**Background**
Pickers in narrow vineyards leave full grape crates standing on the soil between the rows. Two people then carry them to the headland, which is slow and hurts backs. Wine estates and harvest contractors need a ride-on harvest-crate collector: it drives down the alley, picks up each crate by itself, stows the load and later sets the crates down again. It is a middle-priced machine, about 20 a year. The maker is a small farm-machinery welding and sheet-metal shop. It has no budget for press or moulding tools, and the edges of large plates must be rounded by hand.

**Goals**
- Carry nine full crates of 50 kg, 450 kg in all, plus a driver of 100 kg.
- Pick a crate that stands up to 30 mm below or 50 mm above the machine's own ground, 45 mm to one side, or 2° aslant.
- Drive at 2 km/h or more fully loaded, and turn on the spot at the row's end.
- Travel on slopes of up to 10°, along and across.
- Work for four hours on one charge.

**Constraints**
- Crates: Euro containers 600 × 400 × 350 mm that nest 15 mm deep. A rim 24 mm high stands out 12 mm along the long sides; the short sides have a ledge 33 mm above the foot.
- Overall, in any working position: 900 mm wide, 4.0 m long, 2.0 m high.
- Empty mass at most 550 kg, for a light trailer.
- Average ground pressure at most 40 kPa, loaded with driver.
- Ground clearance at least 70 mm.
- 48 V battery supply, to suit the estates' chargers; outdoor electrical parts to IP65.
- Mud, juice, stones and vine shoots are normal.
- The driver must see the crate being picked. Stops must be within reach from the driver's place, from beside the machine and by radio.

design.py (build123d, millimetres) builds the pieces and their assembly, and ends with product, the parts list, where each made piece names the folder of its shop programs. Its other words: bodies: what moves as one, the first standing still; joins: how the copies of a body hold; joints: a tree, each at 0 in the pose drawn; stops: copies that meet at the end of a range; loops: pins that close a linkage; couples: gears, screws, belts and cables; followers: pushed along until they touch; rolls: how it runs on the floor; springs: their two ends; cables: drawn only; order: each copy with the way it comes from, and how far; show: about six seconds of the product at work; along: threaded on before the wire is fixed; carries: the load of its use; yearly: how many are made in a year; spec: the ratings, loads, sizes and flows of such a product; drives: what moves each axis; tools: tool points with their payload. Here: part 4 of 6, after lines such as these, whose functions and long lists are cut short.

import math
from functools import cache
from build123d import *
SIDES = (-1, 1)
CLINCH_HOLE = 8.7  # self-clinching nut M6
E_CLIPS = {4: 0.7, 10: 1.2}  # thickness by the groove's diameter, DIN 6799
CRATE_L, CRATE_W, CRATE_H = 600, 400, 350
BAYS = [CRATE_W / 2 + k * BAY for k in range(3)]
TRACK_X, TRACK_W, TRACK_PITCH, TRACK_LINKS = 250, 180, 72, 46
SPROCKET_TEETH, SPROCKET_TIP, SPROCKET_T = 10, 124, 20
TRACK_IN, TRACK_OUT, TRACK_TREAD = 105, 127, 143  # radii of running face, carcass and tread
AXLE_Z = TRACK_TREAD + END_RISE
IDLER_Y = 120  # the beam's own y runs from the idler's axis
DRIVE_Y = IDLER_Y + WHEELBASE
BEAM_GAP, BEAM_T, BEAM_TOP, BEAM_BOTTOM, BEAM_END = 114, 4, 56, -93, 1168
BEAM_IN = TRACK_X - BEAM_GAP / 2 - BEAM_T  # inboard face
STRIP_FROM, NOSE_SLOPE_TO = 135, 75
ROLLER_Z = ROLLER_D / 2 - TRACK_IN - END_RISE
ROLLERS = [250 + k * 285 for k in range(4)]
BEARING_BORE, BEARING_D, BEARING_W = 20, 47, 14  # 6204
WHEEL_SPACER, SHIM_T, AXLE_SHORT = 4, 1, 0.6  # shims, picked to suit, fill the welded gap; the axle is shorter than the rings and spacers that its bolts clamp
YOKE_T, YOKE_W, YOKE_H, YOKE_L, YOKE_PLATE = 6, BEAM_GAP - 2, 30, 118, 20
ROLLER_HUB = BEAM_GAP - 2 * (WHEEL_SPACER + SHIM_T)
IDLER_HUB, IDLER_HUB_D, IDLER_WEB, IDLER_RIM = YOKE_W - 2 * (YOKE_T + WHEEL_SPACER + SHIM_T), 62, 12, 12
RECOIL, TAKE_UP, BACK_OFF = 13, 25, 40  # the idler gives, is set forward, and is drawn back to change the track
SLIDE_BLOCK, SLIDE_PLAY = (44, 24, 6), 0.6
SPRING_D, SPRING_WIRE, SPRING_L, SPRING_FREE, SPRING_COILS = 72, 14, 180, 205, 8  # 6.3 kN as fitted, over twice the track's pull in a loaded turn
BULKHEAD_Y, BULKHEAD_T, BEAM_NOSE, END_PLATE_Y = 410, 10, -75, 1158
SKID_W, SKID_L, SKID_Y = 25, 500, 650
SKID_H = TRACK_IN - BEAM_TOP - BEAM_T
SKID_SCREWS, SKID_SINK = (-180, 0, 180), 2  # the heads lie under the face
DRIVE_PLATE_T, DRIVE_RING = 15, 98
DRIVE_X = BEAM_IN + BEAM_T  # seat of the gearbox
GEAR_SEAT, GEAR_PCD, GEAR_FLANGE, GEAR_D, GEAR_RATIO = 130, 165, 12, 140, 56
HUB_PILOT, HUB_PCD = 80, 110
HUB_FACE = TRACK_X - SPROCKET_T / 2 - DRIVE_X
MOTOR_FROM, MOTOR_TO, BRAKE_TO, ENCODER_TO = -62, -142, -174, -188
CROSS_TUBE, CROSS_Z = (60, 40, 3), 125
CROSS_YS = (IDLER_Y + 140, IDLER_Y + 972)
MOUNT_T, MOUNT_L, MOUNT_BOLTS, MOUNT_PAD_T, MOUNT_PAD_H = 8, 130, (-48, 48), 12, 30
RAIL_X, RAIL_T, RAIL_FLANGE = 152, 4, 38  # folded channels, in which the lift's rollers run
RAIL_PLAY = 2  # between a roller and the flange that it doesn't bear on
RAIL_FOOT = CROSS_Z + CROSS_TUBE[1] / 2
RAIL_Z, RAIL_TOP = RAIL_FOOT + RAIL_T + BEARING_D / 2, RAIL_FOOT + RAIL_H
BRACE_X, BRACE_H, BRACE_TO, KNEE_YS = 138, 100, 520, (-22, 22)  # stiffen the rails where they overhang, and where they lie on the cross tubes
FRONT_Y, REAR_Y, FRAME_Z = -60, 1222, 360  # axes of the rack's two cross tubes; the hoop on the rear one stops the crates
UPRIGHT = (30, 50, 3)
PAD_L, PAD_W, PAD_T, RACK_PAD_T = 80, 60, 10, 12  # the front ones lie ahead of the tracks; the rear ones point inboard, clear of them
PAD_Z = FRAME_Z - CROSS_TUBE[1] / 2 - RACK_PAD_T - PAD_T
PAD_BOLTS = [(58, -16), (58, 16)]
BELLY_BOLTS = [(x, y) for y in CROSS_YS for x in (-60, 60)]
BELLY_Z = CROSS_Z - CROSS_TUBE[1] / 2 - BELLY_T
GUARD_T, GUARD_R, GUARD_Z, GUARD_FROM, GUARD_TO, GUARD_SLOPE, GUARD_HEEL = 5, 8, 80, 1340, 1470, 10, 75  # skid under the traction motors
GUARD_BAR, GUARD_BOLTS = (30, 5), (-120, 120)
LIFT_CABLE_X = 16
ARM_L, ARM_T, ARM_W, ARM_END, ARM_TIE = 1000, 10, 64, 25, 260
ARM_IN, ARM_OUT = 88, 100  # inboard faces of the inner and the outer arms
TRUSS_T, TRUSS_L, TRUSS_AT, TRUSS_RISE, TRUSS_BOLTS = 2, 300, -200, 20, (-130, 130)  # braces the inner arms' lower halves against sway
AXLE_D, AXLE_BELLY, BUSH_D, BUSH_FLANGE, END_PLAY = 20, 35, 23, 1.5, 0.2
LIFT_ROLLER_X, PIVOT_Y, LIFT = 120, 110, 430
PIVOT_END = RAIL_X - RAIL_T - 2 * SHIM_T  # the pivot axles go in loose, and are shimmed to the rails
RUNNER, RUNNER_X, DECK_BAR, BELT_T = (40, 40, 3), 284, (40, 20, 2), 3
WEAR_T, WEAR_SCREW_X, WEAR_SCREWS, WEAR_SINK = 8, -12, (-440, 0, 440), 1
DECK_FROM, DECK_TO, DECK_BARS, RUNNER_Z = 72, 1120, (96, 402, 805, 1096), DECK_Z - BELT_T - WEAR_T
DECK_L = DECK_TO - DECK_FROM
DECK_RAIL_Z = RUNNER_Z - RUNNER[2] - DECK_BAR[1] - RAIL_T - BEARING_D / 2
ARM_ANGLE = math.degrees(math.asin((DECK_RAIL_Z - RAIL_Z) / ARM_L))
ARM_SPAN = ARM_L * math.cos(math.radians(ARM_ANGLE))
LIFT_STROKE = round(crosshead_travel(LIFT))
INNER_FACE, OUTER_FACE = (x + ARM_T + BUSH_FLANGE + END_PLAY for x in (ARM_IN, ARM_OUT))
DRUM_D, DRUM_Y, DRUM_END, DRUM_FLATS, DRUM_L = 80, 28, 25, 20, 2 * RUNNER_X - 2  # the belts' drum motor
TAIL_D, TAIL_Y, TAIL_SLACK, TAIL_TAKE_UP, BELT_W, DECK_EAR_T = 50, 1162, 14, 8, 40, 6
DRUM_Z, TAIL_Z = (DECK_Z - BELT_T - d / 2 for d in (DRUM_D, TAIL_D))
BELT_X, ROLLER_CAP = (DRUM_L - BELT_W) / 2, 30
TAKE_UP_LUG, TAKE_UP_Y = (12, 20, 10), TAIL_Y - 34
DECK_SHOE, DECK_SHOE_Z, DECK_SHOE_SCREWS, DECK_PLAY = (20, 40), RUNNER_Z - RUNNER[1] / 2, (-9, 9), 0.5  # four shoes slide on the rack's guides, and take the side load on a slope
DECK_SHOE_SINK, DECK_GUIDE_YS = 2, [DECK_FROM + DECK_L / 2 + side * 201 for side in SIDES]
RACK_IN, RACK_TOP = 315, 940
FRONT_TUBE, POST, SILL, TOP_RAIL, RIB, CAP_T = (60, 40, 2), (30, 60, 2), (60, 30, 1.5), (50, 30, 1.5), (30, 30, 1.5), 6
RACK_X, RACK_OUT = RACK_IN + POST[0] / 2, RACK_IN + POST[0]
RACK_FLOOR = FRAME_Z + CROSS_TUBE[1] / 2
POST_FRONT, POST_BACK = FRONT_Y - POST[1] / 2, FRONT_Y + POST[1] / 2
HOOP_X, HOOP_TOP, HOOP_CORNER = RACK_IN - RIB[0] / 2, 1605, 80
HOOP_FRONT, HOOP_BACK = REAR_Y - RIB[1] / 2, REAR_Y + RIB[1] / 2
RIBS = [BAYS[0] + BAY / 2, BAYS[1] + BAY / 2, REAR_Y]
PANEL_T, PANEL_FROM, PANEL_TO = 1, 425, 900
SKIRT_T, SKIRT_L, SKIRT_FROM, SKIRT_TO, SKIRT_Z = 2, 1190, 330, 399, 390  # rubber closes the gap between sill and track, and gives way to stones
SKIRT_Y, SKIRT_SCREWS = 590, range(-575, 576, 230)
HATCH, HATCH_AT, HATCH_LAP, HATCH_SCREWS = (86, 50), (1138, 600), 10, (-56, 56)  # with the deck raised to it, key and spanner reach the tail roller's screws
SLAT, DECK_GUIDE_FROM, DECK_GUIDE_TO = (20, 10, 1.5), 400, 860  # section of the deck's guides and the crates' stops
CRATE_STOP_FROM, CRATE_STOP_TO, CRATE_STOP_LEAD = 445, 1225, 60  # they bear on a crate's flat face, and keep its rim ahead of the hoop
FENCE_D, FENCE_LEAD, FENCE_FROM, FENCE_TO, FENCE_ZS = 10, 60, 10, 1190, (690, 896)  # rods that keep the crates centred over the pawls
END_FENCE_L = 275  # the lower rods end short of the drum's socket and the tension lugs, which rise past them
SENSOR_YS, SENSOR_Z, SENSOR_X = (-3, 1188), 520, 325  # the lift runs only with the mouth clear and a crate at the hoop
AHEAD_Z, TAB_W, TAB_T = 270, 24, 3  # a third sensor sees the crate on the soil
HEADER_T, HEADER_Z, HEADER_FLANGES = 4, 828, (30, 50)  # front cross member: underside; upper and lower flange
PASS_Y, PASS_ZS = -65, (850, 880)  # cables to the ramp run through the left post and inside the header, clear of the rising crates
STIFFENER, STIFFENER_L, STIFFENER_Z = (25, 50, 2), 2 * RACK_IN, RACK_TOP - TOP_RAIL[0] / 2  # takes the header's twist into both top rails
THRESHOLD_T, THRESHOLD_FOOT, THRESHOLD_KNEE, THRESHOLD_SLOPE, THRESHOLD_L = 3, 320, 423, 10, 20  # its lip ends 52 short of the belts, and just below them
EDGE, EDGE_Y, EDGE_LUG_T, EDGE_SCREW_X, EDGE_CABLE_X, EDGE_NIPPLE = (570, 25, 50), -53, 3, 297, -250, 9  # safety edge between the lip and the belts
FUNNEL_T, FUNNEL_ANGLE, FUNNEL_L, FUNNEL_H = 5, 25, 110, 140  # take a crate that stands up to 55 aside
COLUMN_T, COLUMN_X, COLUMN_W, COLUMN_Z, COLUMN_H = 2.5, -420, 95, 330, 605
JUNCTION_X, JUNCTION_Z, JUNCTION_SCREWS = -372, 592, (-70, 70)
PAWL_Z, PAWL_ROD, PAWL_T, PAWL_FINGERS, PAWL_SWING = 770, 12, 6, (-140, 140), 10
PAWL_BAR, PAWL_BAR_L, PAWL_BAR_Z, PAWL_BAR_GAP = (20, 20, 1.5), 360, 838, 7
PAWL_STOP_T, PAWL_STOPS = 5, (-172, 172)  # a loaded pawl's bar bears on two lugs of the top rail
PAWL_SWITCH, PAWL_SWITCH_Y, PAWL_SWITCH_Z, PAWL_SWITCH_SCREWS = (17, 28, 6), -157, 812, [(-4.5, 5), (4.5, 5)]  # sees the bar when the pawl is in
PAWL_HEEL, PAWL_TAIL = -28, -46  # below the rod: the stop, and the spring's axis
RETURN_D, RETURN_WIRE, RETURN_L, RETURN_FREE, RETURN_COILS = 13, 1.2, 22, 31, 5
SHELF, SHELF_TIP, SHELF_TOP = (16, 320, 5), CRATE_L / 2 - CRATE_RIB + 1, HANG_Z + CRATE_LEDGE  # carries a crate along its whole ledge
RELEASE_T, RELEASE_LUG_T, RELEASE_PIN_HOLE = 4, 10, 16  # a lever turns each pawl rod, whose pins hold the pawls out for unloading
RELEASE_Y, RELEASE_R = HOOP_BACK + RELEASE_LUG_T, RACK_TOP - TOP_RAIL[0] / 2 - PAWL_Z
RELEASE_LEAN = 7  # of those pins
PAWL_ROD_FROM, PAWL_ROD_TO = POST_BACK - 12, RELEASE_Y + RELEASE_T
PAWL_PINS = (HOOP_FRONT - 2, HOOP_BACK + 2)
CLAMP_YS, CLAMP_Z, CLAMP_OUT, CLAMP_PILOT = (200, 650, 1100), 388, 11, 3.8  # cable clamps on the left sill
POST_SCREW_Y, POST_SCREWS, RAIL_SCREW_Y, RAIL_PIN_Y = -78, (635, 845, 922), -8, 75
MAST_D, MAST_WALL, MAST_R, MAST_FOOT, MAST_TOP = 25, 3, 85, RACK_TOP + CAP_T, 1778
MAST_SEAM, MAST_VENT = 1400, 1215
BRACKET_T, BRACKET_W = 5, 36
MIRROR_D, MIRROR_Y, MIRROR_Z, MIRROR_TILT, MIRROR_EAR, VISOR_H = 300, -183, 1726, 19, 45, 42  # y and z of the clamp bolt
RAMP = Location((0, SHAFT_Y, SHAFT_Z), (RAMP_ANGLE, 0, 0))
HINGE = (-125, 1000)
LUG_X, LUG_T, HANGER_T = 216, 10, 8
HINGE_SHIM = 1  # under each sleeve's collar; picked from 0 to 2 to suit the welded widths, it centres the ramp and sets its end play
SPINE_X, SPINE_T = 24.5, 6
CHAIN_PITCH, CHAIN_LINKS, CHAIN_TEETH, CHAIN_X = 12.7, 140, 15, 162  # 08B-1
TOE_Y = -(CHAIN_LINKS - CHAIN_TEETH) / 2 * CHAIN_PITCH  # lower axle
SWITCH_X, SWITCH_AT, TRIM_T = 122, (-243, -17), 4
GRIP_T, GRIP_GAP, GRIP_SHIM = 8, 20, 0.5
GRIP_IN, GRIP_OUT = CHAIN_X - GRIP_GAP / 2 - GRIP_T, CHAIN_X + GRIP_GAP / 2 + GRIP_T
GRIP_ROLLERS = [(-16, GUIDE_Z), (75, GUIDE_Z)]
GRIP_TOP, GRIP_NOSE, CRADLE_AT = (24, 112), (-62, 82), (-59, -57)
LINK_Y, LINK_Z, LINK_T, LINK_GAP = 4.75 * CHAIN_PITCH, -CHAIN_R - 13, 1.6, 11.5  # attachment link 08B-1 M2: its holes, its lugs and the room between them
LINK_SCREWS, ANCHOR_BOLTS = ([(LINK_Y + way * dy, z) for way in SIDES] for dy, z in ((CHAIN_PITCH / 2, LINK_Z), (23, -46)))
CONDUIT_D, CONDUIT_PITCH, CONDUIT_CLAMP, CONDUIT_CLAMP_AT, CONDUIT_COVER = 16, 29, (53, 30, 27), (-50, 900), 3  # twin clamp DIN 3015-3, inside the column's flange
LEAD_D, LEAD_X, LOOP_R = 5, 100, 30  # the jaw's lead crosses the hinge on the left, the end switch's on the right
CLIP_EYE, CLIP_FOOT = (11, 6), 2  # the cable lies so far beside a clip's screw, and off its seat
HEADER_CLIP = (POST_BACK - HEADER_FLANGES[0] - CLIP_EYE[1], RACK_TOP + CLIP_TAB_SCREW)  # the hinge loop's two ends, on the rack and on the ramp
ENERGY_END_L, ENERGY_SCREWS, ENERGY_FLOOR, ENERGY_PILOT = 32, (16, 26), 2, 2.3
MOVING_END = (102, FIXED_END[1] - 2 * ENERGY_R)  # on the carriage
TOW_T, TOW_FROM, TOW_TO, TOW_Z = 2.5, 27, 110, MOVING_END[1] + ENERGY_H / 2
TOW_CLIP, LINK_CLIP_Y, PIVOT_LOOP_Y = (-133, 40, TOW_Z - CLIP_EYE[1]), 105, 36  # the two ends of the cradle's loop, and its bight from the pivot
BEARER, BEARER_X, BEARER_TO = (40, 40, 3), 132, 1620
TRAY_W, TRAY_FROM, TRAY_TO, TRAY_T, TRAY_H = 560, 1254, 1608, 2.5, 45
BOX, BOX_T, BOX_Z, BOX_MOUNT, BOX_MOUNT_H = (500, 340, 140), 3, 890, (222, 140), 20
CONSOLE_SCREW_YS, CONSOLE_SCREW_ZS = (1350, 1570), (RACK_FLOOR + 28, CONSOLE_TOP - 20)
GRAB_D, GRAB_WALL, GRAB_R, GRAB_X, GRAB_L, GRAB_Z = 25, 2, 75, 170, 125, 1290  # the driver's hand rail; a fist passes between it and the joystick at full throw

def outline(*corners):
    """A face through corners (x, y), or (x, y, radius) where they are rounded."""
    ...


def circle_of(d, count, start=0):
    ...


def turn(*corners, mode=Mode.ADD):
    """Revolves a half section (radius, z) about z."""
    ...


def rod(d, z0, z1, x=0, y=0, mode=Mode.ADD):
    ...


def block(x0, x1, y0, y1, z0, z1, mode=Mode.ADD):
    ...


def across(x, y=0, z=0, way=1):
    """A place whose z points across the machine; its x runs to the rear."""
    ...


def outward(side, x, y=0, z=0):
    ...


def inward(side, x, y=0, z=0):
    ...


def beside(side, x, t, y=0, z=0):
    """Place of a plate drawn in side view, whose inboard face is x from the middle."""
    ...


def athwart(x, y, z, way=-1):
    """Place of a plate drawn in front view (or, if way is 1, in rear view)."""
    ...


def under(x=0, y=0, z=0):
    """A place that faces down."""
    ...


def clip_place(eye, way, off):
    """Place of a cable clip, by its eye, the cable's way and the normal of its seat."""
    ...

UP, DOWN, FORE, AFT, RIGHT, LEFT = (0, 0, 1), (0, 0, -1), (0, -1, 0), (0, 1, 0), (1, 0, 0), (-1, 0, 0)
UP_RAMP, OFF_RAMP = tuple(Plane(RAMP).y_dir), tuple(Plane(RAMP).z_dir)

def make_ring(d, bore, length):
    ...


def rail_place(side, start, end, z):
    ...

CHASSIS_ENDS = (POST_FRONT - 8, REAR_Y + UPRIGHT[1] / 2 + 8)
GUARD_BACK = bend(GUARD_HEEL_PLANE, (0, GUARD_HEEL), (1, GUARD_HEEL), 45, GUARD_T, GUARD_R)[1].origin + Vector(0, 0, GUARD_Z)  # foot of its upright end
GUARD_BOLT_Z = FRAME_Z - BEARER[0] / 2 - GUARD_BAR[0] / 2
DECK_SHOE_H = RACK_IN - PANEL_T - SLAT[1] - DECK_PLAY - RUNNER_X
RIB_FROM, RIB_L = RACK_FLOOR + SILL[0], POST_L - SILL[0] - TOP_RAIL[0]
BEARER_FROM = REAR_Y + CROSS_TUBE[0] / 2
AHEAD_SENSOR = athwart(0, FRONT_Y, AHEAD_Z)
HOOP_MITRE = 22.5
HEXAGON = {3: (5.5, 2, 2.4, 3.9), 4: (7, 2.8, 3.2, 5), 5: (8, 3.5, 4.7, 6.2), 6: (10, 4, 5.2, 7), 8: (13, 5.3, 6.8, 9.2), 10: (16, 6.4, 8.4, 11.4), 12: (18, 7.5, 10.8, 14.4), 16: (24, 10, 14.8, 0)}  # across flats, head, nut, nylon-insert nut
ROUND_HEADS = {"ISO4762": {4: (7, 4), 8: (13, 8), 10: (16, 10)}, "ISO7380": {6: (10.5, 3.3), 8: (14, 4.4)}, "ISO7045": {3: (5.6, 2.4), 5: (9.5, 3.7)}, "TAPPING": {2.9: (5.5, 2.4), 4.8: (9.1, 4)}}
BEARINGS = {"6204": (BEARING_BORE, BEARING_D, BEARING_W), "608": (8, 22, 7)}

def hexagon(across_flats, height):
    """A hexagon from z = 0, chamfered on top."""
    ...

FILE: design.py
@cache
def make_standard(code):
    """A screw, nut, clip or bearing by its designation."""
    kind, size = code.split()
    d, length = ([float(v) for v in size.lstrip("M").split("x")] + [0])[:2]
    with BuildPart() as part:
        if kind in ("ISO4017", "ISO4026", "ISO10642", "ROD", *ROUND_HEADS):
            turn((0, 0), (d / 2, 0), (d / 2, 0.6 - length), (d / 2 - 0.6, -length), (0, -length))
        if kind == "ISO4017":
            hexagon(*HEXAGON[d][:2])
        elif kind in ROUND_HEADS:
            across_head, high = ROUND_HEADS[kind][d]
            turn((0, 0), (across_head / 2, 0), (across_head / 2, high, 0.8 if kind == "ISO4762" else 0.8 * high), (0, high))
            extrude(Pos(0, 0, high) * outline(*circle_of(0.7 * d, 6)), -0.55 * high, mode=Mode.SUBTRACT)
        elif kind in ("ISO10642", "ISO4026"):
            if kind == "ISO10642":
                turn((0, 0), (1.12 * d, 0), (d / 2, -0.62 * d), (0, -0.62 * d))
            extrude(outline(*circle_of(0.6 * d, 6)), -0.45 * d, mode=Mode.SUBTRACT)
        elif kind in ("ISO4032", "ISO10511", "ISO4035"):
            across_flats, _, high, locking = HEXAGON[d]
            hexagon(across_flats, d / 2 if kind == "ISO4035" else high)
            if kind == "ISO10511":
                turn((0, high), (0.47 * across_flats, high), (0.4 * across_flats, locking), (0, locking))
            rod(d, 0, 2 * d, mode=Mode.SUBTRACT)
        elif kind == "CLINCH":
            turn((d / 2, -0.9), (CLINCH_HOLE / 2, -0.9), (CLINCH_HOLE / 2, 0), (5.5, 0), (5.5, 4), (d / 2, 4))
        elif kind == "STANDOFF":
            add(make_ring(4.2, d, length))
        elif kind == "DIN6799":
            add(make_ring(max(2 * d, 9), d, E_CLIPS[d]))
            block(0, d, -0.42 * d, 0.42 * d, 0, E_CLIPS[d], mode=Mode.SUBTRACT)
        elif kind == "BEARING":
            add(make_ring(BEARINGS[size][1], BEARINGS[size][0], BEARINGS[size][2]))
    return part.part


WASHERS = {  # outside, bore, thickness
    "Spring washer": (SPRING_D, 16.5, 6),
    "Shim": (30, 10.5, SHIM_T),
    "Heavy washer": (25, 10.5, 4),
    "Large washer": (30, 10.5, 2.5),
    "Roller shim": (14, 8, GRIP_SHIM),
    "Hinge shim": (28, AXLE_D + 0.2, HINGE_SHIM),  # DIN 988, bore D12
    "Pivot washer": (24, 8.4, 2),
    "Skirt washer": (15, 5.3, 1.2),
    "Spring pin": (3.08, 1.8, 20),  # as it sits in its hole; 3.4 when free
    "Long spring pin": (5.08, 3.1, 70),  # 5.5 when free
}


def make_washer(name):
    return make_ring(*WASHERS[name])


RACE = 28.6  # a 6204 between its rings


def make_inner_ring():
    return make_ring(RACE, BEARING_BORE, BEARING_W)


def make_outer_ring():
    return make_ring(BEARING_D, RACE + 0.1, BEARING_W)


# ======== Where the pieces stand, and how they go together

# Bolts in tapped holes and set screws go in with threadlocker, those through the control box's walls with thread sealant
AT = {}  # the places of each piece's copies
BODIES = {"frame": []}
JOINS, JOINTS, LOOPS, COUPLES, FOLLOWERS, STOPS, SPRINGS, DRIVES = [], [], [], [], [], [], [], []
STANDARD = {}  # the designation of each standard part that is used
KINDS = {"ISO4017": "Bolt", "ISO4762": "Cap screw", "ISO7380": "Button screw", "ISO7045": "Pan screw", "ISO10642": "Countersunk screw", "ISO4026": "Set screw", "TAPPING": "Tapping screw", "ROD": "Threaded rod",
         "ISO4032": "Nut", "ISO4035": "Thin nut", "ISO10511": "Lock nut", "CLINCH": "Clinch nut", "STANDOFF": "Standoff", "DIN6799": "E-clip", "BEARING": "Roller"}
HANDS = dict(zip(SIDES, ("left", "right")))
STACKS, PAWLS = [f"stack {k}" for k in (1, 2, 3)], [f"{hand} pawl {k}" for hand in HANDS.values() for k in (1, 2, 3)]
RELEASES = [f"{hand} release" for hand in HANDS.values()]


def copy(piece, at, body="frame"):
    """Stands one more copy of a piece at a place, and gives its name."""
    AT.setdefault(piece, []).append(at)
    name = f"{piece}-{len(AT[piece])}"
    BODIES.setdefault(body, []).append(name)
    return name


def standard(code, at, body="frame"):
    kind, size = code.split()
    STANDARD[f"{KINDS[kind]} {size}"] = code
    return copy(f"{KINDS[kind]} {size}", at, body)


def put(way, travel, *copies):
    return {"put": list(copies), "from": list(way), "travel": travel}


def begin(*copies):
    return {"put": list(copies)}


def group(name, *steps):
    return {"group": name, "steps": list(steps)}


def fasten(code, *places, body="frame", travel=None):
    """Steps that bring screws or nuts in, each along its own axis."""
    ways = {}
    for at in places:
        ways.setdefault(tuple(round(v, 6) for v in Plane(at).z_dir), []).append(standard(code, at, body))
    travel = travel or (float(code.split("x")[1]) + 2 if "x" in code else 8 + float(code.split("M")[-1]))
    return [put(way, travel, *copies) for way, copies in ways.items()]


def bolted(code, grip, *places, body="frame", travel=None):
    """Through bolts with lock nuts."""
    return [*fasten(code, *places, body=body, travel=travel), *fasten("ISO10511 " + code.split()[1].split("x")[0], *[at * under(z=-grip) for at in places], body=body)]


def pressed(way, travel, host, *copies):
    JOINS.extend([name, host, "press"] for name in copies)
    return put(way, travel, *copies)


def clinched(host, *places, body="frame"):
    return [pressed(Plane(at).z_dir, 6, host, standard("CLINCH M6", at, body)) for at in places]


def grommet(wall, at, host):
    name = copy(f"Grommet {wall}", at)
    JOINS.append([name, host, "snap"])
    return put(Plane(at).z_dir, 15, name)


def pinned(piece, clip, grip, at, body):
    """A clevis pin and its E-clip."""
    return [put(Plane(at).z_dir, grip + 9, copy(piece, at, body)), put(-Plane(at).x_dir, 20, standard(f"DIN6799 {clip}", at * Pos(0, 0, -grip - 0.2 - E_CLIPS[clip]), body))]


def clipped(screw, at, body):
    return [put(Plane(at).z_dir, 10, copy("Cable clip", at, body)), *fasten(screw, at * Pos(0, 0, CLIP_FOOT), body=body)]


def sensor(piece, tab, body="frame"):
    """A barrel between two nuts on its tab."""
    return [put(Plane(tab).z_dir, 40, copy(piece, tab, body)), *fasten("ISO4035 M12x1", tab * Pos(0, 0, TAB_T), tab * under(), body=body, travel=30)]


def welded(way, name, *hosts, travel=80):
    JOINS.extend([name, host, "weld"] for host in hosts)
    return put(way, travel, name)


def joint(name, kind, on, at, axis=RIGHT, **more):
    """The body that moves has the joint's name."""
    JOINTS.append({"name": name, "type": kind, "on": on, "moves": name, "at": list(at), "axis": list(axis), **more})


def stop(name, at, *between):
    STOPS.append({"joint": name, "at": at, "between": list(between)})


def wheel(name, piece, axle, hub, at, on):
    """A roller or idler on its two 6204 bearings; gives its copy and its group."""
    rim, shaft = copy(piece, at, name), copy(axle, at, on)
    bearings = [[copy("Bearing inner ring", seat, on), copy("Bearing outer ring", seat, name)] for seat in (at * Pos(0, 0, hub / 2 - BEARING_W), at * Pos(0, 0, -hub / 2))]
    for inner, outer in bearings:
        JOINS.append([outer, rim, "press"])  # the inner rings slide on, and the axle's bolts clamp them
    joint(name, "hinge", on, at.position)
    return rim, group(name, begin(rim), put(RIGHT, 20, *bearings[0]), put(LEFT, 120, shaft), put(LEFT, 25, *bearings[1]),
                      put(RIGHT, 10, copy("Wheel spacer", at * Pos(0, 0, hub / 2), on)), put(LEFT, 10, copy("Wheel spacer", at * Pos(0, 0, -hub / 2 - WHEEL_SPACER), on)))

def track_unit(side):
    hand, out, back = HANDS[side], (side, 0, 0), (-side, 0, 0)
    unit, outer_face = Pos(side * TRACK_X, IDLER_Y, AXLE_Z), BEAM_GAP / 2 + BEAM_T
    sprocket, rotor, yoke = f"{hand} track", f"{hand} rotor", f"{hand} recoil"

    inner = copy("Inner beam plate", beside(side, BEAM_IN, BEAM_T, IDLER_Y, AXLE_Z))
    outer = copy("Outer beam plate", beside(side, TRACK_X + BEAM_GAP / 2, BEAM_T, IDLER_Y, AXLE_Z))
    along = lambda y: unit * athwart(0, y, 0, 1)
    bulkhead, buffer = copy("Bulkhead", along(BULKHEAD_Y)), copy("Recoil stop", along(BULKHEAD_Y - SPRING_L + RECOIL))
    drive = copy("Drive plate", beside(side, DRIVE_X, DRIVE_PLATE_T, DRIVE_Y, AXLE_Z))
    end = copy("Beam end", athwart(side * (DRIVE_X + DRIVE_PLATE_T), IDLER_Y + END_PLATE_Y + side * BEAM_T / 2, AXLE_Z, -side))
    steps = [
        begin(inner),
        welded(out, copy("Beam pad", beside(side, BEAM_IN + BEAM_T, MOUNT_PAD_T, CROSS_YS[0], CROSS_Z)), inner),
        welded(out, drive, inner),
        welded(out, end, drive),
        welded(out, bulkhead, inner),
        welded(FORE, buffer, bulkhead),
        welded(out, outer, bulkhead, end),
        welded(UP, copy("Beam top", unit * Pos(0, STRIP_FROM, BEAM_TOP)), inner, outer, bulkhead, drive, end),
        put(UP, 40, copy("Skid", unit * Pos(0, SKID_Y, TRACK_IN - SKID_H / 2))),
        *bolted("ISO10642 M6x60", SKID_H - SKID_SINK + BEAM_T, *[unit * Pos(0, SKID_Y + y, TRACK_IN - SKID_SINK) for y in SKID_SCREWS]),
    ]

    # Two nuts behind the bulkhead set the idler's place and so the track's sag; two more ahead of the spring set its preload
    seat = BULKHEAD_Y - SPRING_L - WASHERS["Spring washer"][2]
    plate, spring = copy("Yoke plate", along(YOKE_L), yoke), copy("Recoil spring", along(BULKHEAD_Y - SPRING_L))
    steps += [
        group(f"{hand} tensioner", begin(plate),
              *[welded(FORE, copy("Yoke arm", unit * beside(s, YOKE_W / 2 - YOKE_T, YOKE_T), yoke), plate) for s in SIDES],
              put(AFT, 20, standard("ROD M16x360", unit * athwart(0, YOKE_L, 0), yoke)),
              *[put(AFT, 360, standard("ISO4032 M16", along(y), yoke)) for y in (YOKE_L + YOKE_PLATE, seat - 2 * HEXAGON[16][2], seat - HEXAGON[16][2])],
              put(AFT, 270, washer := copy("Spring washer", along(seat), yoke)), put(AFT, 270, spring)),
        put(FORE, 570, f"@{hand} tensioner"),
        put(AFT, 62, keeper := standard("ISO4032 M16", along(BULKHEAD_Y + BULKHEAD_T), yoke)),
        put(AFT, 47, standard("ISO4035 M16", along(BULKHEAD_Y + BULKHEAD_T + HEXAGON[16][2]), yoke)),
    ]
    joint(yoke, "slide", "frame", unit.position, AFT, range=[0, RECOIL])
    SPRINGS.append({"copy": spring, "from": ["frame", list(along(BULKHEAD_Y).position)], "to": [yoke, list(along(BULKHEAD_Y - SPRING_L).position)]})

    idler, idler_group = wheel(f"{hand} idler", "Idler", "Idler axle", IDLER_HUB, unit * across(0), yoke)
    steps += [idler_group, put(FORE, 200, f"@{hand} idler"), put(FORE, 200, *[copy("Shim", unit * inward(s, YOKE_W / 2 - YOKE_T), yoke) for s in SIDES]),
              *[put((s, 0, 0), 15, copy("Slide block", unit * outward(s, YOKE_W / 2), yoke)) for s in SIDES],
              *fasten("ISO4762 M10x30", *[unit * outward(s, YOKE_W / 2 + SLIDE_BLOCK[2]) for s in SIDES], body=yoke)]
    stop(yoke, 0, keeper, bulkhead)
    stop(yoke, RECOIL, washer, buffer)
    wheels = {f"{hand} idler": idler}
    for k, y in enumerate(ROLLERS, 1):
        name = f"{hand} roller {k}"
        wheels[name], roller_group = wheel(name, "Track roller", "Roller axle", ROLLER_HUB, unit * across(0, y, ROLLER_Z), "frame")
        steps += [roller_group, put(DOWN, 100, f"@{name}"), put(DOWN, 70, *[copy("Shim", unit * inward(s, BEAM_GAP / 2, y, ROLLER_Z)) for s in SIDES])]
    steps += fasten("ISO4017 M10x20", *[unit * outward(s, outer_face, y, ROLLER_Z) for y in ROLLERS for s in SIDES])

    gear = outward(side, DRIVE_X, DRIVE_Y, AXLE_Z)
    housing, stator, brake, encoder = (copy(piece, gear) for piece in ("Gear housing", "Traction stator", "Traction brake", "Traction encoder"))
    hub, armature = copy("Gear hub", gear, sprocket), copy("Traction rotor", gear, rotor)
    teeth, track = copy("Track sprocket", gear * Pos(0, 0, HUB_FACE), sprocket), copy("Track", unit * across(0))
    steps += [
        put(back, 80, housing, stator, brake, encoder, hub, armature),
        *fasten("ISO4762 M10x25", *[gear * under(x, y, -GEAR_FLANGE) for x, y in circle_of(GEAR_PCD, 8, 22.5)]),
        put(out, 70, teeth),
        *fasten("ISO4017 M10x35", *[gear * Pos(x, y, HUB_FACE + SPROCKET_T) for x, y in circle_of(HUB_PCD, 6)], body=sprocket),
        {"put": [track], "in_place": "wound"},  # it is endless, and is levered on with the idler backed off
    ]
    joint(sprocket, "hinge", "frame", (side * TRACK_X, DRIVE_Y, AXLE_Z))
    joint(rotor, "hinge", "frame", (gear * Pos(0, 0, (MOTOR_FROM + MOTOR_TO) / 2)).position)
    COUPLES.append({"follows": rotor, "drive": sprocket, "ratio": GEAR_RATIO, "between": [armature, hub], "unit": True})
    COUPLES.extend({"follows": name, "drive": sprocket, "between": [rim, teeth], "belt": track} for name, rim in wheels.items())
    DRIVES.append({"joint": sprocket, "by": [stator, armature], "rated": 300, "peak": 450, "speed": 320, "brake": True})
    return [group(f"{hand} track unit", *steps), put(out, 250, f"@{hand} track unit"),
            *fasten("ISO4017 M12x25", *[inward(side, BEAM_IN - MOUNT_T, y + dy, CROSS_Z) for y in CROSS_YS for dy in MOUNT_BOLTS])]


def pad_places(z):
    return [Location((side * x, y, z), (0, 0, 90 - 90 * side * out)) for x, y, out in ((RAIL_X - UPRIGHT[0], FRONT_Y, 1), (RAIL_X, REAR_Y, -1)) for side in SIDES]


def chassis():
    tubes = [copy("Cross tube", Pos(0, y, CROSS_Z)) for y in CROSS_YS]
    rails = [copy("Chassis rail", rail_place(side, *CHASSIS_ENDS, RAIL_Z + RAIL_PLAY / 2)) for side in SIDES]
    uprights = [copy("Upright", Pos(side * (RAIL_X - UPRIGHT[0] / 2), y, RAIL_TOP)) for y in (FRONT_Y, REAR_Y) for side in SIDES]
    mounts = []
    for side, rail in zip(SIDES, rails):
        for y, cross in zip(CROSS_YS, tubes):
            flange = copy("Mount flange", beside(side, BEAM_IN - MOUNT_T, MOUNT_T, y, CROSS_Z))
            mounts += [welded((side, 0, 0), flange, cross), *[welded(UP, copy("Knee", athwart(side * RAIL_X, y + dy + side * RAIL_T / 2, RAIL_FOOT, -side)), cross, rail, flange) for dy in KNEE_YS]]
    return [
        begin(*tubes),
        *[welded(UP, rail, *tubes) for rail in rails],
        *mounts,
        *[welded(UP, upright, rail) for upright, rail in zip(uprights, rails * 2)],
        *[welded(UP, copy("Rail brace", beside(side, BRACE_X, RAIL_T, 0, RAIL_TOP)), rail, upright) for side, rail, upright in zip(SIDES, rails, uprights)],
        *[welded(UP, copy("Chassis pad", at), upright) for at, upright in zip(pad_places(PAD_Z), uprights)],
        *fasten("ISO4762 M8x25", *[Pos(x, y, CROSS_Z - CROSS_TUBE[1] / 2 + CROSS_TUBE[2]) for x, y in BELLY_BOLTS], travel=70),
        *[grommet(CROSS_TUBE[2], athwart(LIFT_CABLE_X, y + side * CROSS_TUBE[0] / 2, CROSS_Z, side), cross) for y, cross in zip(CROSS_YS, tubes) for side in SIDES],
    ]


def take_up(side):
    """On the front face of a tension lug; z points aft."""
    return athwart(side * (RUNNER_X + DECK_EAR_T + TAKE_UP_LUG[0] / 2), TAKE_UP_Y, TAIL_Z, 1)


def scissor_lift():
    """The actuator pulls the crosshead forward along the chassis rails, and the deck rises."""
    base, cross, deck, top = ((y, z) for z in (RAIL_Z, DECK_RAIL_Z) for y in (PIVOT_Y, PIVOT_Y + ARM_SPAN))
    centre = (PIVOT_Y + ARM_SPAN / 2, (RAIL_Z + DECK_RAIL_Z) / 2)
    roller_face = LIFT_ROLLER_X + BEARING_W

    ram = athwart(0, *base, 1)
    housing, motor, piston = copy("Lift actuator housing", ram), copy("Lift actuator motor", ram * Pos(0, 62, 110)), copy("Lift actuator rod", ram, "lift")
    steps = [
        begin(housing, motor, piston),
        put(RIGHT, 200, copy("Base axle", across(0, *base)), copy("Crosshead", across(0, *cross), "lift")),
        *fasten("ISO4026 M8x10", Pos(0, base[0], RAIL_Z + AXLE_BELLY / 2 + 10)),
        *fasten("ISO4026 M8x10", Pos(0, cross[0], RAIL_Z + AXLE_BELLY / 2 + 10), body="lift"),
    ]
    ties = []
    for body, x, angle, pins in (("inner arms", ARM_IN, 180 - ARM_ANGLE, (cross, centre, deck)), ("outer arms", ARM_OUT, ARM_ANGLE, (base, centre, top))):
        lean = Pos(0, *centre) * Rot(angle, 0, 0)
        for side in SIDES:
            arm, name = copy("Scissor arm", lean * beside(side, x, ARM_T), body), f"{HANDS[side]} of the {body}"
            bushes = [copy("Bush", outward(side, x + ARM_T, *pin), body) for pin in pins]
            steps += [group(name, begin(arm), pressed((side, 0, 0), 12, arm, *bushes)), put((side, 0, 0), 70, f"@{name}")]
        ties += [put(UP, 80, copy(f"{body[:5].title()} tie", lean * across(0, ARM_TIE), body)), *fasten("ISO4017 M10x20", *[lean * outward(side, x + ARM_T, ARM_TIE) for side in SIDES], body=body)]
    truss = Pos(0, *centre) * Rot(-ARM_ANGLE, 0, 0) * Pos(0, -TRUSS_AT, 0)
    steps += [put(UP, 70, copy("Scissor brace", truss * Pos(0, 0, TRUSS_RISE), "inner arms")),
              *fasten("ISO4017 M8x12", *[truss * inward(side, ARM_IN - TRUSS_T, y) for side in SIDES for y in TRUSS_BOLTS], body="inner arms"), *ties]
    steps.append(put(RIGHT, 300, copy("Centre axle", across(0, *centre), "inner arms"), copy("Deck axle", across(0, *deck), "deck"), copy("Top axle", across(0, *top), "outer arms")))
    for side in SIDES:
        out = (side, 0, 0)
        steps += [
            put(out, 55, copy("Base spacer", outward(side, OUTER_FACE, *base)), copy("Crosshead spacer", outward(side, INNER_FACE, *cross), "lift"),
                copy("Deck spacer", outward(side, INNER_FACE, *deck), "deck"), copy("Roller spacer", outward(side, OUTER_FACE, *top), "outer arms"),
                copy("Large washer", outward(side, OUTER_FACE, *centre), "inner arms")),
            *fasten("ISO4017 M10x20", outward(side, OUTER_FACE + WASHERS["Large washer"][2], *centre), body="inner arms"),
        ]
        for body, pin in (("lift", cross), ("outer arms", top)):
            steps += [put(out, 20, standard("BEARING 6204", outward(side, LIFT_ROLLER_X, *pin), body)), put(out, 10, copy("Heavy washer", outward(side, roller_face, *pin), body)),
                      *fasten("ISO4017 M10x20", outward(side, roller_face + WASHERS["Heavy washer"][2], *pin), body=body)]

    rails = [copy("Deck rail", rail_place(side, DECK_FROM, DECK_TO, DECK_RAIL_Z - RAIL_PLAY / 2), "deck") for side in SIDES]
    bars = [copy("Deck bar", Pos(0, y, RUNNER_Z - RUNNER[2] - DECK_BAR[1] / 2), "deck") for y in DECK_BARS]
    runners = [copy("Runner", Location(Plane((side * RUNNER_X, DECK_TO if side > 0 else DECK_FROM, RUNNER_Z), x_dir=(-side, 0, 0), z_dir=(0, -side, 0))), "deck") for side in SIDES]
    ears = [welded((side, 0, 0), copy(piece, beside(side, RUNNER_X, DECK_EAR_T, y, z), "deck"), runner)
            for side, runner in zip(SIDES, runners) for piece, y, z in (("Drum ear", DRUM_Y, DRUM_Z), ("Tail ear", TAIL_Y, TAIL_Z))]
    lugs = [welded((side, 0, 0), copy("Tension lug", take_up(side), "deck"), f"Tail ear-{k}") for k, side in enumerate(SIDES, 1)]
    strips = [Location((side * BELT_X, DECK_FROM + DECK_L / 2, RUNNER_Z), (0, 0, 90 - 90 * side)) for side in SIDES]
    lining = [put(UP, 30, *[copy("Wear strip", at, "deck") for at in strips]),
              *bolted("ISO10642 M5x20", WEAR_T - WEAR_SINK + RUNNER[2], *[at * Pos(WEAR_SCREW_X, y, WEAR_T - WEAR_SINK) for at in strips for y in WEAR_SCREWS], body="deck")]
    for side in SIDES:
        shoes = [outward(side, RUNNER_X, y, DECK_SHOE_Z) for y in DECK_GUIDE_YS]
        lining += [put((side, 0, 0), 20, *[copy("Deck shoe", at, "deck") for at in shoes]),
                   *fasten("ISO10642 M5x25", *[at * Pos(0, dz, DECK_SHOE_H - DECK_SHOE_SINK) for at in shoes for dz in DECK_SHOE_SCREWS], body="deck")]
    shims = lambda pin, body, travel: [put(FORE, travel, *[copy("Shim", outward(side, PIVOT_END + k * SHIM_T, *pin), body) for side in SIDES]) for k in range(2)]

    joint("lift", "slide", "frame", (0, *cross), FORE, range=[0, LIFT_STROKE], after=dict.fromkeys(PAWLS, PAWL_SWING))  # the crates push the pawls out as they rise
    joint("inner arms", "hinge", "lift", (0, *cross))
    joint("outer arms", "hinge", "frame", (0, *base))
    joint("deck", "hinge", "inner arms", (0, *deck))
    LOOPS.extend([{"between": ["inner arms", "outer arms"], "at": [0, *centre], "axis": RIGHT}, {"between": ["deck", "outer arms"], "type": "slot", "at": [0, *top], "axis": RIGHT, "along": AFT}])
    for end in (0, LIFT_STROKE):
        stop("lift", end, piston, housing)
    DRIVES.append({"joint": "lift", "by": [housing, piston], "rated": 25000, "peak": 32000, "speed": 20, "brake": True})
    return [
        group("scissors", *steps), put(FORE, 1250, "@scissors"), *shims(base, "frame", 230), *fasten("ISO4017 M10x20", *[outward(side, RAIL_X, *base) for side in SIDES]),
        group("deck", begin(*rails), *[welded(UP, bar, *rails) for bar in bars], *[welded(UP, runner, *bars) for runner in runners], *ears, *lugs, *lining),
        put(AFT, 1150, "@deck"), *shims(deck, "deck", 60), *fasten("ISO4017 M10x20", *[outward(side, RAIL_X, *deck) for side in SIDES], body="deck"),
    ]


def tension_screw(side, length=40):
    """Its tip bears on the head of the tail roller's screw."""
    name, tip = f"{HANDS[side]} tension screw", TAIL_Y - ROUND_HEADS["ISO4762"][10][0] / 2 - TAKE_UP_Y
    screw = standard(f"ISO4017 M6x{length}", take_up(side) * under(z=tip - length), "deck")
    return [group(name, begin(screw), put(AFT, length, standard("ISO4035 M6", take_up(side) * under(), "deck"))), put(FORE, 30, f"@{name}")]


def conveyor():
    """Two belts slide on the runners, and move the bottom layer aft one bay at a time."""
    drum, tail = across(0, DRUM_Y, DRUM_Z), across(0, TAIL_Y, TAIL_Z)
    stator, shell = copy("Drum axle", drum, "deck"), copy("Drum shell", drum, "conveyor")
    axle, roller = copy("Tail axle", tail, "deck"), copy("Tail shell", tail, "tail roller")
    belts = [copy("Belt", drum * Pos(0, 0, side * BELT_X), "deck") for side in SIDES]
    joint("conveyor", "hinge", "deck", drum.position, LEFT)
    joint("tail roller", "hinge", "deck", tail.position, LEFT)
    COUPLES.append({"follows": "tail roller", "drive": "conveyor", "between": [roller, shell], "belt": belts[0]})
    DRIVES.append({"joint": "conveyor", "by": [stator, shell], "rated": 35, "peak": 50, "speed": 140, "brake": True})
    face = RUNNER_X + DECK_EAR_T
    return [
        put(FORE, 60, stator, shell), put(RIGHT, 10, copy("Large washer", drum * Pos(0, 0, face), "deck")), *fasten("ISO4017 M10x20", drum * Pos(0, 0, face + WASHERS["Large washer"][2]), body="deck"),
        put(UP, 60, axle, roller), *fasten("ISO4762 M10x20", *[outward(side, face, TAIL_Y, TAIL_Z) for side in SIDES], body="deck"),
        *[step for side in SIDES for step in tension_screw(side)],
        {"put": belts, "in_place": "threaded"},  # a pin closes each belt's hinged fastener, so that they are changed in the rack
    ]

def rack():
    front, rear = copy("Front frame tube", Pos(0, FRONT_Y, FRAME_Z)), copy("Frame tube", Pos(0, REAR_Y, FRAME_Z))
    posts = [copy(piece, Pos(side * RACK_X, FRONT_Y, RACK_FLOOR)) for side, piece in zip(SIDES, ("Cable post", "Post"))]
    caps = [copy("Post cap", Pos(side * RACK_X, FRONT_Y, RACK_TOP)) for side in SIDES]
    foot, mast = copy("Mast foot", Pos(RACK_X, FRONT_Y, MAST_FOOT)), copy("Mast", Pos(RACK_X, FRONT_Y, MAST_SEAM))
    header = copy("Header", athwart(0, POST_BACK, HEADER_Z))
    *front_places, rear_left, rear_right = pad_places(PAD_Z + PAD_T)
    bearer_pads = [copy("Bearer pad", at) for at in (rear_left, rear_right * under(z=RACK_PAD_T))]
    steps = [begin(front, rear), *[welded(DOWN, copy("Rack pad", at), front) for at in front_places], *[welded(DOWN, plate, rear) for plate in bearer_pads]]
    corners, legs, top_rails, pawl_stops = [], [], [], {}
    for side, post_ in zip(SIDES, posts):
        x, half_turn = side * RACK_X, Pos(0, REAR_Y, 0) * Rot(0, 0, 90 - 90 * side)
        low = copy(f"{HANDS[side].title()} sill", Pos(x, POST_BACK, RACK_FLOOR + SILL[0] / 2))
        high = copy("Top rail", Pos(x, POST_BACK, RACK_TOP - TOP_RAIL[0] / 2))
        ribs = [copy("Side rib", Pos(x, y, RIB_FROM)) for y in RIBS]
        panel = copy("Side panel", beside(side, RACK_IN - PANEL_T, PANEL_T))
        guides = [copy("Deck guide", Location((side * (RACK_IN - PANEL_T - SLAT[1] / 2), y, DECK_GUIDE_FROM), (0, 0, 90))) for y in DECK_GUIDE_YS]
        fence = lambda piece, y, z, way=1: copy(piece, Location(Plane((side * (RACK_IN - PANEL_T - FENCE_D / 2), y, z), x_dir=(0, 0, -side * way), z_dir=(0, way, 0))))
        fences = [fence("Fence", FENCE_FROM, FENCE_ZS[1]), fence("Middle fence", DECK_GUIDE_YS[0] + SLAT[0] / 2, FENCE_ZS[0]),
                  *[fence("End fence", y + end * (SLAT[0] / 2 + END_FENCE_L), FENCE_ZS[0], -end) for end, y in zip(SIDES, DECK_GUIDE_YS)]]
        pawl_stops[side] = [copy("Pawl stop", athwart(side * RACK_IN, bay + y + side * PAWL_STOP_T / 2, PAWL_BAR_Z, -side)) for y in PAWL_STOPS for bay in BAYS]
        crate_stop = copy("Crate stop", Pos(side * (RACK_IN - RIB[0] - SLAT[0] / 2), BAYS[-1] + (CRATE_W + SLAT[1]) / 2, CRATE_STOP_FROM))
        top_rails.append(high)
        legs.append(copy("Hoop leg", half_turn * Pos(HOOP_X, 0, RACK_FLOOR)))
        corners.append(copy("Hoop corner", half_turn * Location((HOOP_X, 0, HOOP_TOP - HOOP_CORNER), (0, -2 * HOOP_MITRE, 0))))
        steps += [welded(UP, post_, front), welded((side, 0, 0), low, post_, rear), *[welded(UP, rib, low) for rib in ribs], welded(UP, high, post_, *ribs),
                  welded((-side, 0, 0), panel, low, high, *ribs[:2]), *[welded((-side, 0, 0), piece, panel) for piece in guides + fences], *[welded((side, 0, 0), lug, high) for lug in pawl_stops[side]],
                  welded(AFT, copy("Release lug", athwart(x, HOOP_BACK, PAWL_Z + RELEASE_R, 1)), high), welded(AFT, legs[-1], rear, low, high), welded(UP, corners[-1], legs[-1]),
                  welded(AFT, crate_stop, legs[-1])]
    bearers = [copy("Bearer", Location((side * BEARER_X, BEARER_FROM, FRAME_Z), (0, 90 - 90 * side, 0))) for side in SIDES]
    tray = copy("Battery tray", Pos(0, 0, RACK_FLOOR))
    lugs = [copy("Hinge lug", beside(side, LUG_X, LUG_T)) for side in SIDES]
    clips = [clip_place((side * LEAD_X, *HEADER_CLIP), (0, 0, side), FORE) for side in SIDES]
    steps += [
        welded(UP, copy("Hoop top", Location((HOOP_X - HOOP_CORNER, REAR_Y, HOOP_TOP), (0, -90, 0))), *corners),
        welded(UP, header, *posts, travel=130),
        *[welded(UP, cap, post_) for cap, post_ in zip(caps, posts)],
        welded(UP, foot, caps[1]), welded(UP, mast, foot), welded(LEFT, copy("Mirror bracket", across(-BRACKET_T / 2, FRONT_Y, MAST_TOP)), mast),
        welded(UP, copy("Stiffener", Pos(0, POST_BACK + STIFFENER[0] / 2, STIFFENER_Z)), header, *top_rails, travel=60),
        *[welded(FORE, lug, header) for lug in lugs],
        *[welded(FORE, copy("Anchor lug", beside(side, SPINE_X, SPINE_T)), header) for side in SIDES],
        *[welded(UP, copy("Clip tab", athwart(*at.position) * Pos(0, 0, -TRIM_T)), header) for at in clips],
        welded(FORE, copy("Column", athwart(COLUMN_X, POST_FRONT, COLUMN_Z)), posts[0], front),
        welded(FORE, threshold := copy("Threshold", athwart(0, POST_FRONT, THRESHOLD_FOOT)), front),
        welded(DOWN, copy("Sensor bracket", AHEAD_SENSOR), front),
        *[welded(FORE, copy("Crate guide", Location((side * (RACK_IN - FUNNEL_T), POST_FRONT, FRAME_Z), (0, 90 * side, 0))), post_, threshold) for side, post_ in zip(SIDES, posts)],
        *[welded(AFT, copy("Box bar", athwart(0, HOOP_BACK, BOX_Z + side * BOX_MOUNT[1])), *legs) for side in SIDES],
        welded(AFT, hoop_rail := copy("Hoop rail", Pos(0, HOOP_BACK + RIB[0] / 2, GRAB_Z)), *legs), welded(AFT, copy("Grab bar", Pos(0, HOOP_BACK + RIB[0], GRAB_Z)), hoop_rail),
        *[welded(AFT, bearer, rear, plate) for bearer, plate in zip(bearers, bearer_pads)],
        welded(UP, tray, *bearers),
        welded(DOWN, copy("Guard bar", athwart(0, GUARD_BACK.Y - GUARD_T, GUARD_BOLT_Z)), *bearers),
        *clinched(tray, *[inward(side, TRAY_W / 2 - TRAY_T, y, CONSOLE_SCREW_ZS[0]) for side in SIDES for y in CONSOLE_SCREW_YS]),
        *[pressed((side, 0, 0), 15, lug, copy("Bush", outward(side, LUG_X + LUG_T, *HINGE))) for side, lug in zip(SIDES, lugs)],
    ]

    # A rising crate pushes the pawls out; their springs push them back under its ledges, and its weight keeps them there.
    # The deck sinks away from the stacks only if all six switches see their pawls in, and takes them down only if both levers have put them out
    for side in SIDES:
        panel = f"Side panel-{SIDES.index(side) + 1}"
        from_within = lambda *copies: {"put": list(copies), "path": [[-side * 30, 0, 0], [0, 0, 1100]]}
        nuts = [standard("CLINCH M6", inward(side, RACK_IN - PANEL_T, HATCH_AT[0] + y, HATCH_AT[1])) for y in HATCH_SCREWS]
        JOINS.extend([nut, panel, "press"] for nut in nuts)
        steps.append(from_within(*nuts))
        for k, bay in enumerate(BAYS, 1):
            name = f"{HANDS[side]} pawl {k}"
            bar = copy("Pawl bar", Pos(side * (RACK_IN + PAWL_BAR_GAP + PAWL_BAR[0] / 2), bay, PAWL_BAR_Z), name)
            fingers = [copy("Pawl finger", athwart(side * RACK_X, bay + dy + side * PAWL_T / 2, PAWL_Z, -side), name) for dy in PAWL_FINGERS]
            shelf = copy("Pawl shelf", Pos(side * (SHELF_TIP + SHELF[0] / 2), bay, SHELF_TOP - SHELF[2] / 2), name)
            seat = outward(side, RACK_IN, bay + PAWL_FINGERS[0], PAWL_Z + PAWL_TAIL)
            spring = copy("Pawl spring", seat)
            screws = [inward(side, RACK_IN - PANEL_T, bay + PAWL_SWITCH_Y + y, PAWL_SWITCH_Z + z) for y, z in PAWL_SWITCH_SCREWS]
            steps += [put((side, 0, 0), 20, copy("Pawl switch", beside(side, RACK_IN, PAWL_SWITCH[2], bay + PAWL_SWITCH_Y, PAWL_SWITCH_Z))),
                      from_within(*[standard("ISO7045 M3x12", at) for at in screws]), *fasten("ISO10511 M3", *[at * under(z=-PANEL_T - PAWL_SWITCH[2]) for at in screws]),
                      grommet(SILL[2], Pos(side * RACK_X, bay + PAWL_SWITCH_Y, RIB_FROM), f"{HANDS[side].title()} sill-1")]
            steps += [from_within(standard("ISO7045 M5x8", seat * under(z=-PANEL_T))), *fasten("ISO10511 M5", seat), put((side, 0, 0), 20, spring),
                      group(name, begin(bar), *[welded(DOWN, finger, bar) for finger in fingers], welded(UP, shelf, *fingers)), put((side, 0, 0), 70, f"@{name}")]
            joint(name, "hinge", "frame", (side * RACK_X, bay, PAWL_Z), (0, side, 0), range=[0, PAWL_SWING])
            SPRINGS.append({"copy": spring, "from": ["frame", list(seat.position)], "to": [name, list((seat * Pos(0, 0, RETURN_L)).position)]})
            stop(name, 0, bar, pawl_stops[side][k - 1])
            stop(name, PAWL_SWING, fingers[0], panel)
        name, x = f"{HANDS[side]} release", side * RACK_X
        lean = Location((x, 0, PAWL_Z), (0, side * RELEASE_LEAN, 0))
        axle = copy("Pawl rod", lean * Location(Plane((0, PAWL_ROD_FROM, 0), x_dir=UP, z_dir=AFT)), name)
        lever = copy("Release lever", athwart(x, RELEASE_Y + (side > 0) * RELEASE_T, PAWL_Z, -side), name)
        knob = copy("Star knob", athwart(x, RELEASE_Y + RELEASE_T, PAWL_Z + RELEASE_R, 1))
        steps += [group(name, begin(axle), welded(AFT, lever, axle)), put(AFT, 1310, f"@{name}"), put(AFT, 20, knob),
                  pressed(-Plane(lean).z_dir, 25, axle, *[copy("Spring pin", lean * Pos(0, y, -WASHERS["Spring pin"][2] / 2), name) for y in PAWL_PINS]),
                  pressed(-Plane(lean).z_dir, 75, axle, *[copy("Long spring pin", lean * Pos(0, bay, -PAWL_ROD / 2), name) for bay in BAYS])]
        joint(name, "hinge", "frame", (x, REAR_Y, PAWL_Z), (0, side, 0), range=[0, PAWL_SWING], holds_by=[knob, lever],
              after={pawl: PAWL_SWING for pawl in PAWLS if pawl.startswith(HANDS[side])})  # its pins push these out
        for end in (0, PAWL_SWING):
            stop(name, end, lever, knob)
        washers = [inward(side, RACK_IN - SKIRT_T, SKIRT_Y + y, SKIRT_Z) for y in SKIRT_SCREWS]
        steps += [put((-side, 0, 0), 30, copy("Track skirt", beside(side, RACK_IN - SKIRT_T, SKIRT_T, SKIRT_Y))), put((-side, 0, 0), 10, *[copy("Skirt washer", at) for at in washers]),
                  *fasten("TAPPING 4.8x13", *[at * Pos(0, 0, WASHERS["Skirt washer"][2]) for at in washers]),
                  put((side, 0, 0), 40, copy("Hatch cover", beside(side, RACK_IN, PANEL_T, *HATCH_AT))),
                  *fasten("ISO7380 M6x8", *[outward(side, RACK_IN + PANEL_T, HATCH_AT[0] + y, HATCH_AT[1]) for y in HATCH_SCREWS])]

    steps += [
        *[grommet(POST[2], at, posts[0]) for z in PASS_ZS for at in (outward(-1, RACK_OUT, PASS_Y, z), inward(-1, RACK_IN, PASS_Y, z))],
        put(FORE, 20, copy("Junction box", athwart(JUNCTION_X, POST_FRONT - COLUMN_T, JUNCTION_Z))),
        *fasten("ISO4017 M6x12", *[athwart(JUNCTION_X, POST_FRONT, JUNCTION_Z + z, 1) for z in JUNCTION_SCREWS]),
    ]
    steps += [{"put": [standard("TAPPING 4.8x13", inward(1, RACK_IN, POST_SCREW_Y, z)) for z in POST_SCREWS], "path": [[-25, 0, 0], [0, -250, 0]]},
              *fasten("TAPPING 4.8x13", *[outward(side, RACK_OUT, RAIL_SCREW_Y, RACK_TOP - TOP_RAIL[0] / 2) for side in SIDES]),
              *[pressed(UP, 60, f"Top rail-{k}", copy("Long spring pin", Pos(side * RACK_X, RAIL_PIN_Y, RACK_TOP - TOP_RAIL[0]))) for k, side in enumerate(SIDES, 1)]]
    for y in SENSOR_YS:
        steps += [put(LEFT, 40, copy("Crate sensor", inward(-1, SENSOR_X, y, SENSOR_Z))), *fasten("ISO4035 M12x1", outward(-1, RACK_IN, y, SENSOR_Z), inward(-1, RACK_IN - PANEL_T, y, SENSOR_Z), travel=40)]
    steps += [*sensor("Crate sensor", AHEAD_SENSOR), put(UP, 70, copy("Safety edge", Pos(0, EDGE_Y, RACK_FLOOR))),
              *fasten("TAPPING 4.8x13", *[Pos(side * EDGE_SCREW_X, EDGE_Y, RACK_FLOOR + EDGE_LUG_T) for side in SIDES])]
    clamps = [Location(Plane((-RACK_OUT, y, CLAMP_Z), x_dir=FORE, z_dir=LEFT)) for y in CLAMP_YS]
    steps += [put(LEFT, 30, *[copy("Cable clamp", at) for at in clamps]), *fasten("TAPPING 4.8x13", *[at * Pos(0, 0, 4) for at in clamps])]
    steps += [put(UP, 70, copy("Conduit clamp", across(COLUMN_X + COLUMN_T, *CONDUIT_CLAMP_AT))),
              *bolted("ISO7380 M8x45", COLUMN_T + CONDUIT_CLAMP[2] + CONDUIT_COVER, across(COLUMN_X, *CONDUIT_CLAMP_AT, -1)),
              *[step for at in clips for step in clipped("ISO7045 M5x10", at, "frame")]]
    return [group("rack", *steps), put(UP, 150, "@rack"), *fasten("ISO4017 M10x20", *[at * under(x, y) for at in pad_places(PAD_Z) for x, y in PAD_BOLTS])]


def belly():
    return [
        put(DOWN, 50, copy("Belly plate", Pos(0, 0, BELLY_Z))), *fasten("ISO10511 M8", *[under(x, y, BELLY_Z) for x, y in BELLY_BOLTS[:2]]),
        put(DOWN, 300, copy("Motor guard", Pos(0, 0, GUARD_Z))), *fasten("ISO10511 M8", *[under(x, y, BELLY_Z - GUARD_T) for x, y in BELLY_BOLTS[2:]]),
        *bolted("ISO4017 M8x25", GUARD_T + GUARD_BAR[1], *[athwart(x, GUARD_BACK.Y, GUARD_BOLT_Z, 1) for x in GUARD_BOLTS]),
    ]


def driving_mirror():
    mirror = Location((0, MIRROR_Y, MIRROR_Z), (MIRROR_TILT, 0, 0))
    return [
        put(DOWN, 60, copy("Mirror housing", mirror), copy("Mirror glass", mirror * Pos(0, 0, -MIRROR_EAR - 4))),
        *bolted("ISO4017 M8x30", BRACKET_T + 12, across(BRACKET_T / 2 + 6, MIRROR_Y, MIRROR_Z)),
    ]


CARRIAGE = RAMP * Pos(0, TOE_Y, 0)


def energy_chain_end(screw, at, body):
    return [put(Plane(at).z_dir, 10, copy("Energy chain end", at, body)), *fasten(screw, *[at * Pos(0, y, ENERGY_FLOOR) for y in ENERGY_SCREWS], body=body)]


def tow_arm(bolts):
    """The left anchor's two bolts also hold the tow arm."""
    body, clip = "carriage", CARRIAGE * clip_place(TOW_CLIP, FORE, DOWN)
    return [group("tow arm", begin(copy("Tow arm", CARRIAGE * across(-GRIP_IN), body)), *clipped("ISO7045 M5x12", clip, body), *fasten("ISO10511 M5", clip * under(z=-TOW_T), body=body),
                  *energy_chain_end("ISO7045 M3x6", CARRIAGE * Location((-LEAD_X, MOVING_END[0], TOW_Z), (0, 180, 0)), body)),
            put(RIGHT, 20, "@tow arm"), *bolted("ISO4017 M6x50", GRIP_OUT - GRIP_IN + TOW_T, *bolts, body=body)]


def gripper(side):
    """One half of the carriage, astride its chain; the cradle ties the two."""
    at, body, out, core = CARRIAGE, "carriage", (side, 0, 0), GRIP_IN + GRIP_T
    shims = [at * outward(side, GRIP_OUT, *place) for place in GRIP_ROLLERS]
    spacers = lambda x: [copy("Anchor spacer", at * outward(side, x, *place), body) for place in ANCHOR_BOLTS]
    bolts = lambda *places: [at * outward(side, GRIP_OUT, *place) for place in places]
    return group(
        f"{HANDS[side]} gripper",
        begin(copy("Gripper plate", at * beside(side, GRIP_IN, GRIP_T), body)),
        put(out, 30, copy("Gripper finger", at * beside(side, core, GRIP_GAP, *GRIP_TOP), body), *spacers(core),
            copy("Gripper spacer", at * outward(side, core, *GRIP_NOSE), body), copy("Tie spacer", at * outward(side, core, *CRADLE_AT), body)),
        put(out, 30, copy("Chain anchor", at * beside(side, CHAIN_X - LINK_GAP / 2, LINK_GAP), body)), put(out, 20, *spacers(CHAIN_X + LINK_GAP / 2)),
        put(out, 20, copy("Gripper plate", at * beside(side, GRIP_OUT - GRIP_T, GRIP_T), body)),
        *bolted("ISO4017 M6x45", GRIP_OUT - GRIP_IN, *bolts(GRIP_TOP, GRIP_NOSE, *(ANCHOR_BOLTS if side > 0 else [])), body=body),
        *(tow_arm(bolts(*ANCHOR_BOLTS)) if side < 0 else []),
        put(out, 10, *[copy("Roller shim", shim, body) for shim in shims]),
        put(out, 10, *[standard("BEARING 608", shim * Pos(0, 0, GRIP_SHIM), body) for shim in shims]),
        *fasten("ISO7380 M8x16", *[shim * Pos(0, 0, GRIP_SHIM + BEARINGS["608"][2]) for shim in shims], body=body),
    )


def chain_link(side):
    """Two screws fix a chain's attachment link to its anchor."""
    lugs = [copy("Link lug", CARRIAGE * Pos(side * CHAIN_X, 0, 0) * beside(s, LINK_GAP / 2, LINK_T), "carriage") for s in SIDES]
    screws = [CARRIAGE * outward(side, CHAIN_X + LINK_GAP / 2 + LINK_T, *place) for place in LINK_SCREWS]
    return [put(-Vector(OFF_RAMP), 30, *lugs), *fasten("ISO4762 M4x25", *screws, body="carriage"),
            *fasten("ISO10511 M4", *[at * under(z=-LINK_GAP - 2 * LINK_T) for at in screws], body="carriage", travel=20)]
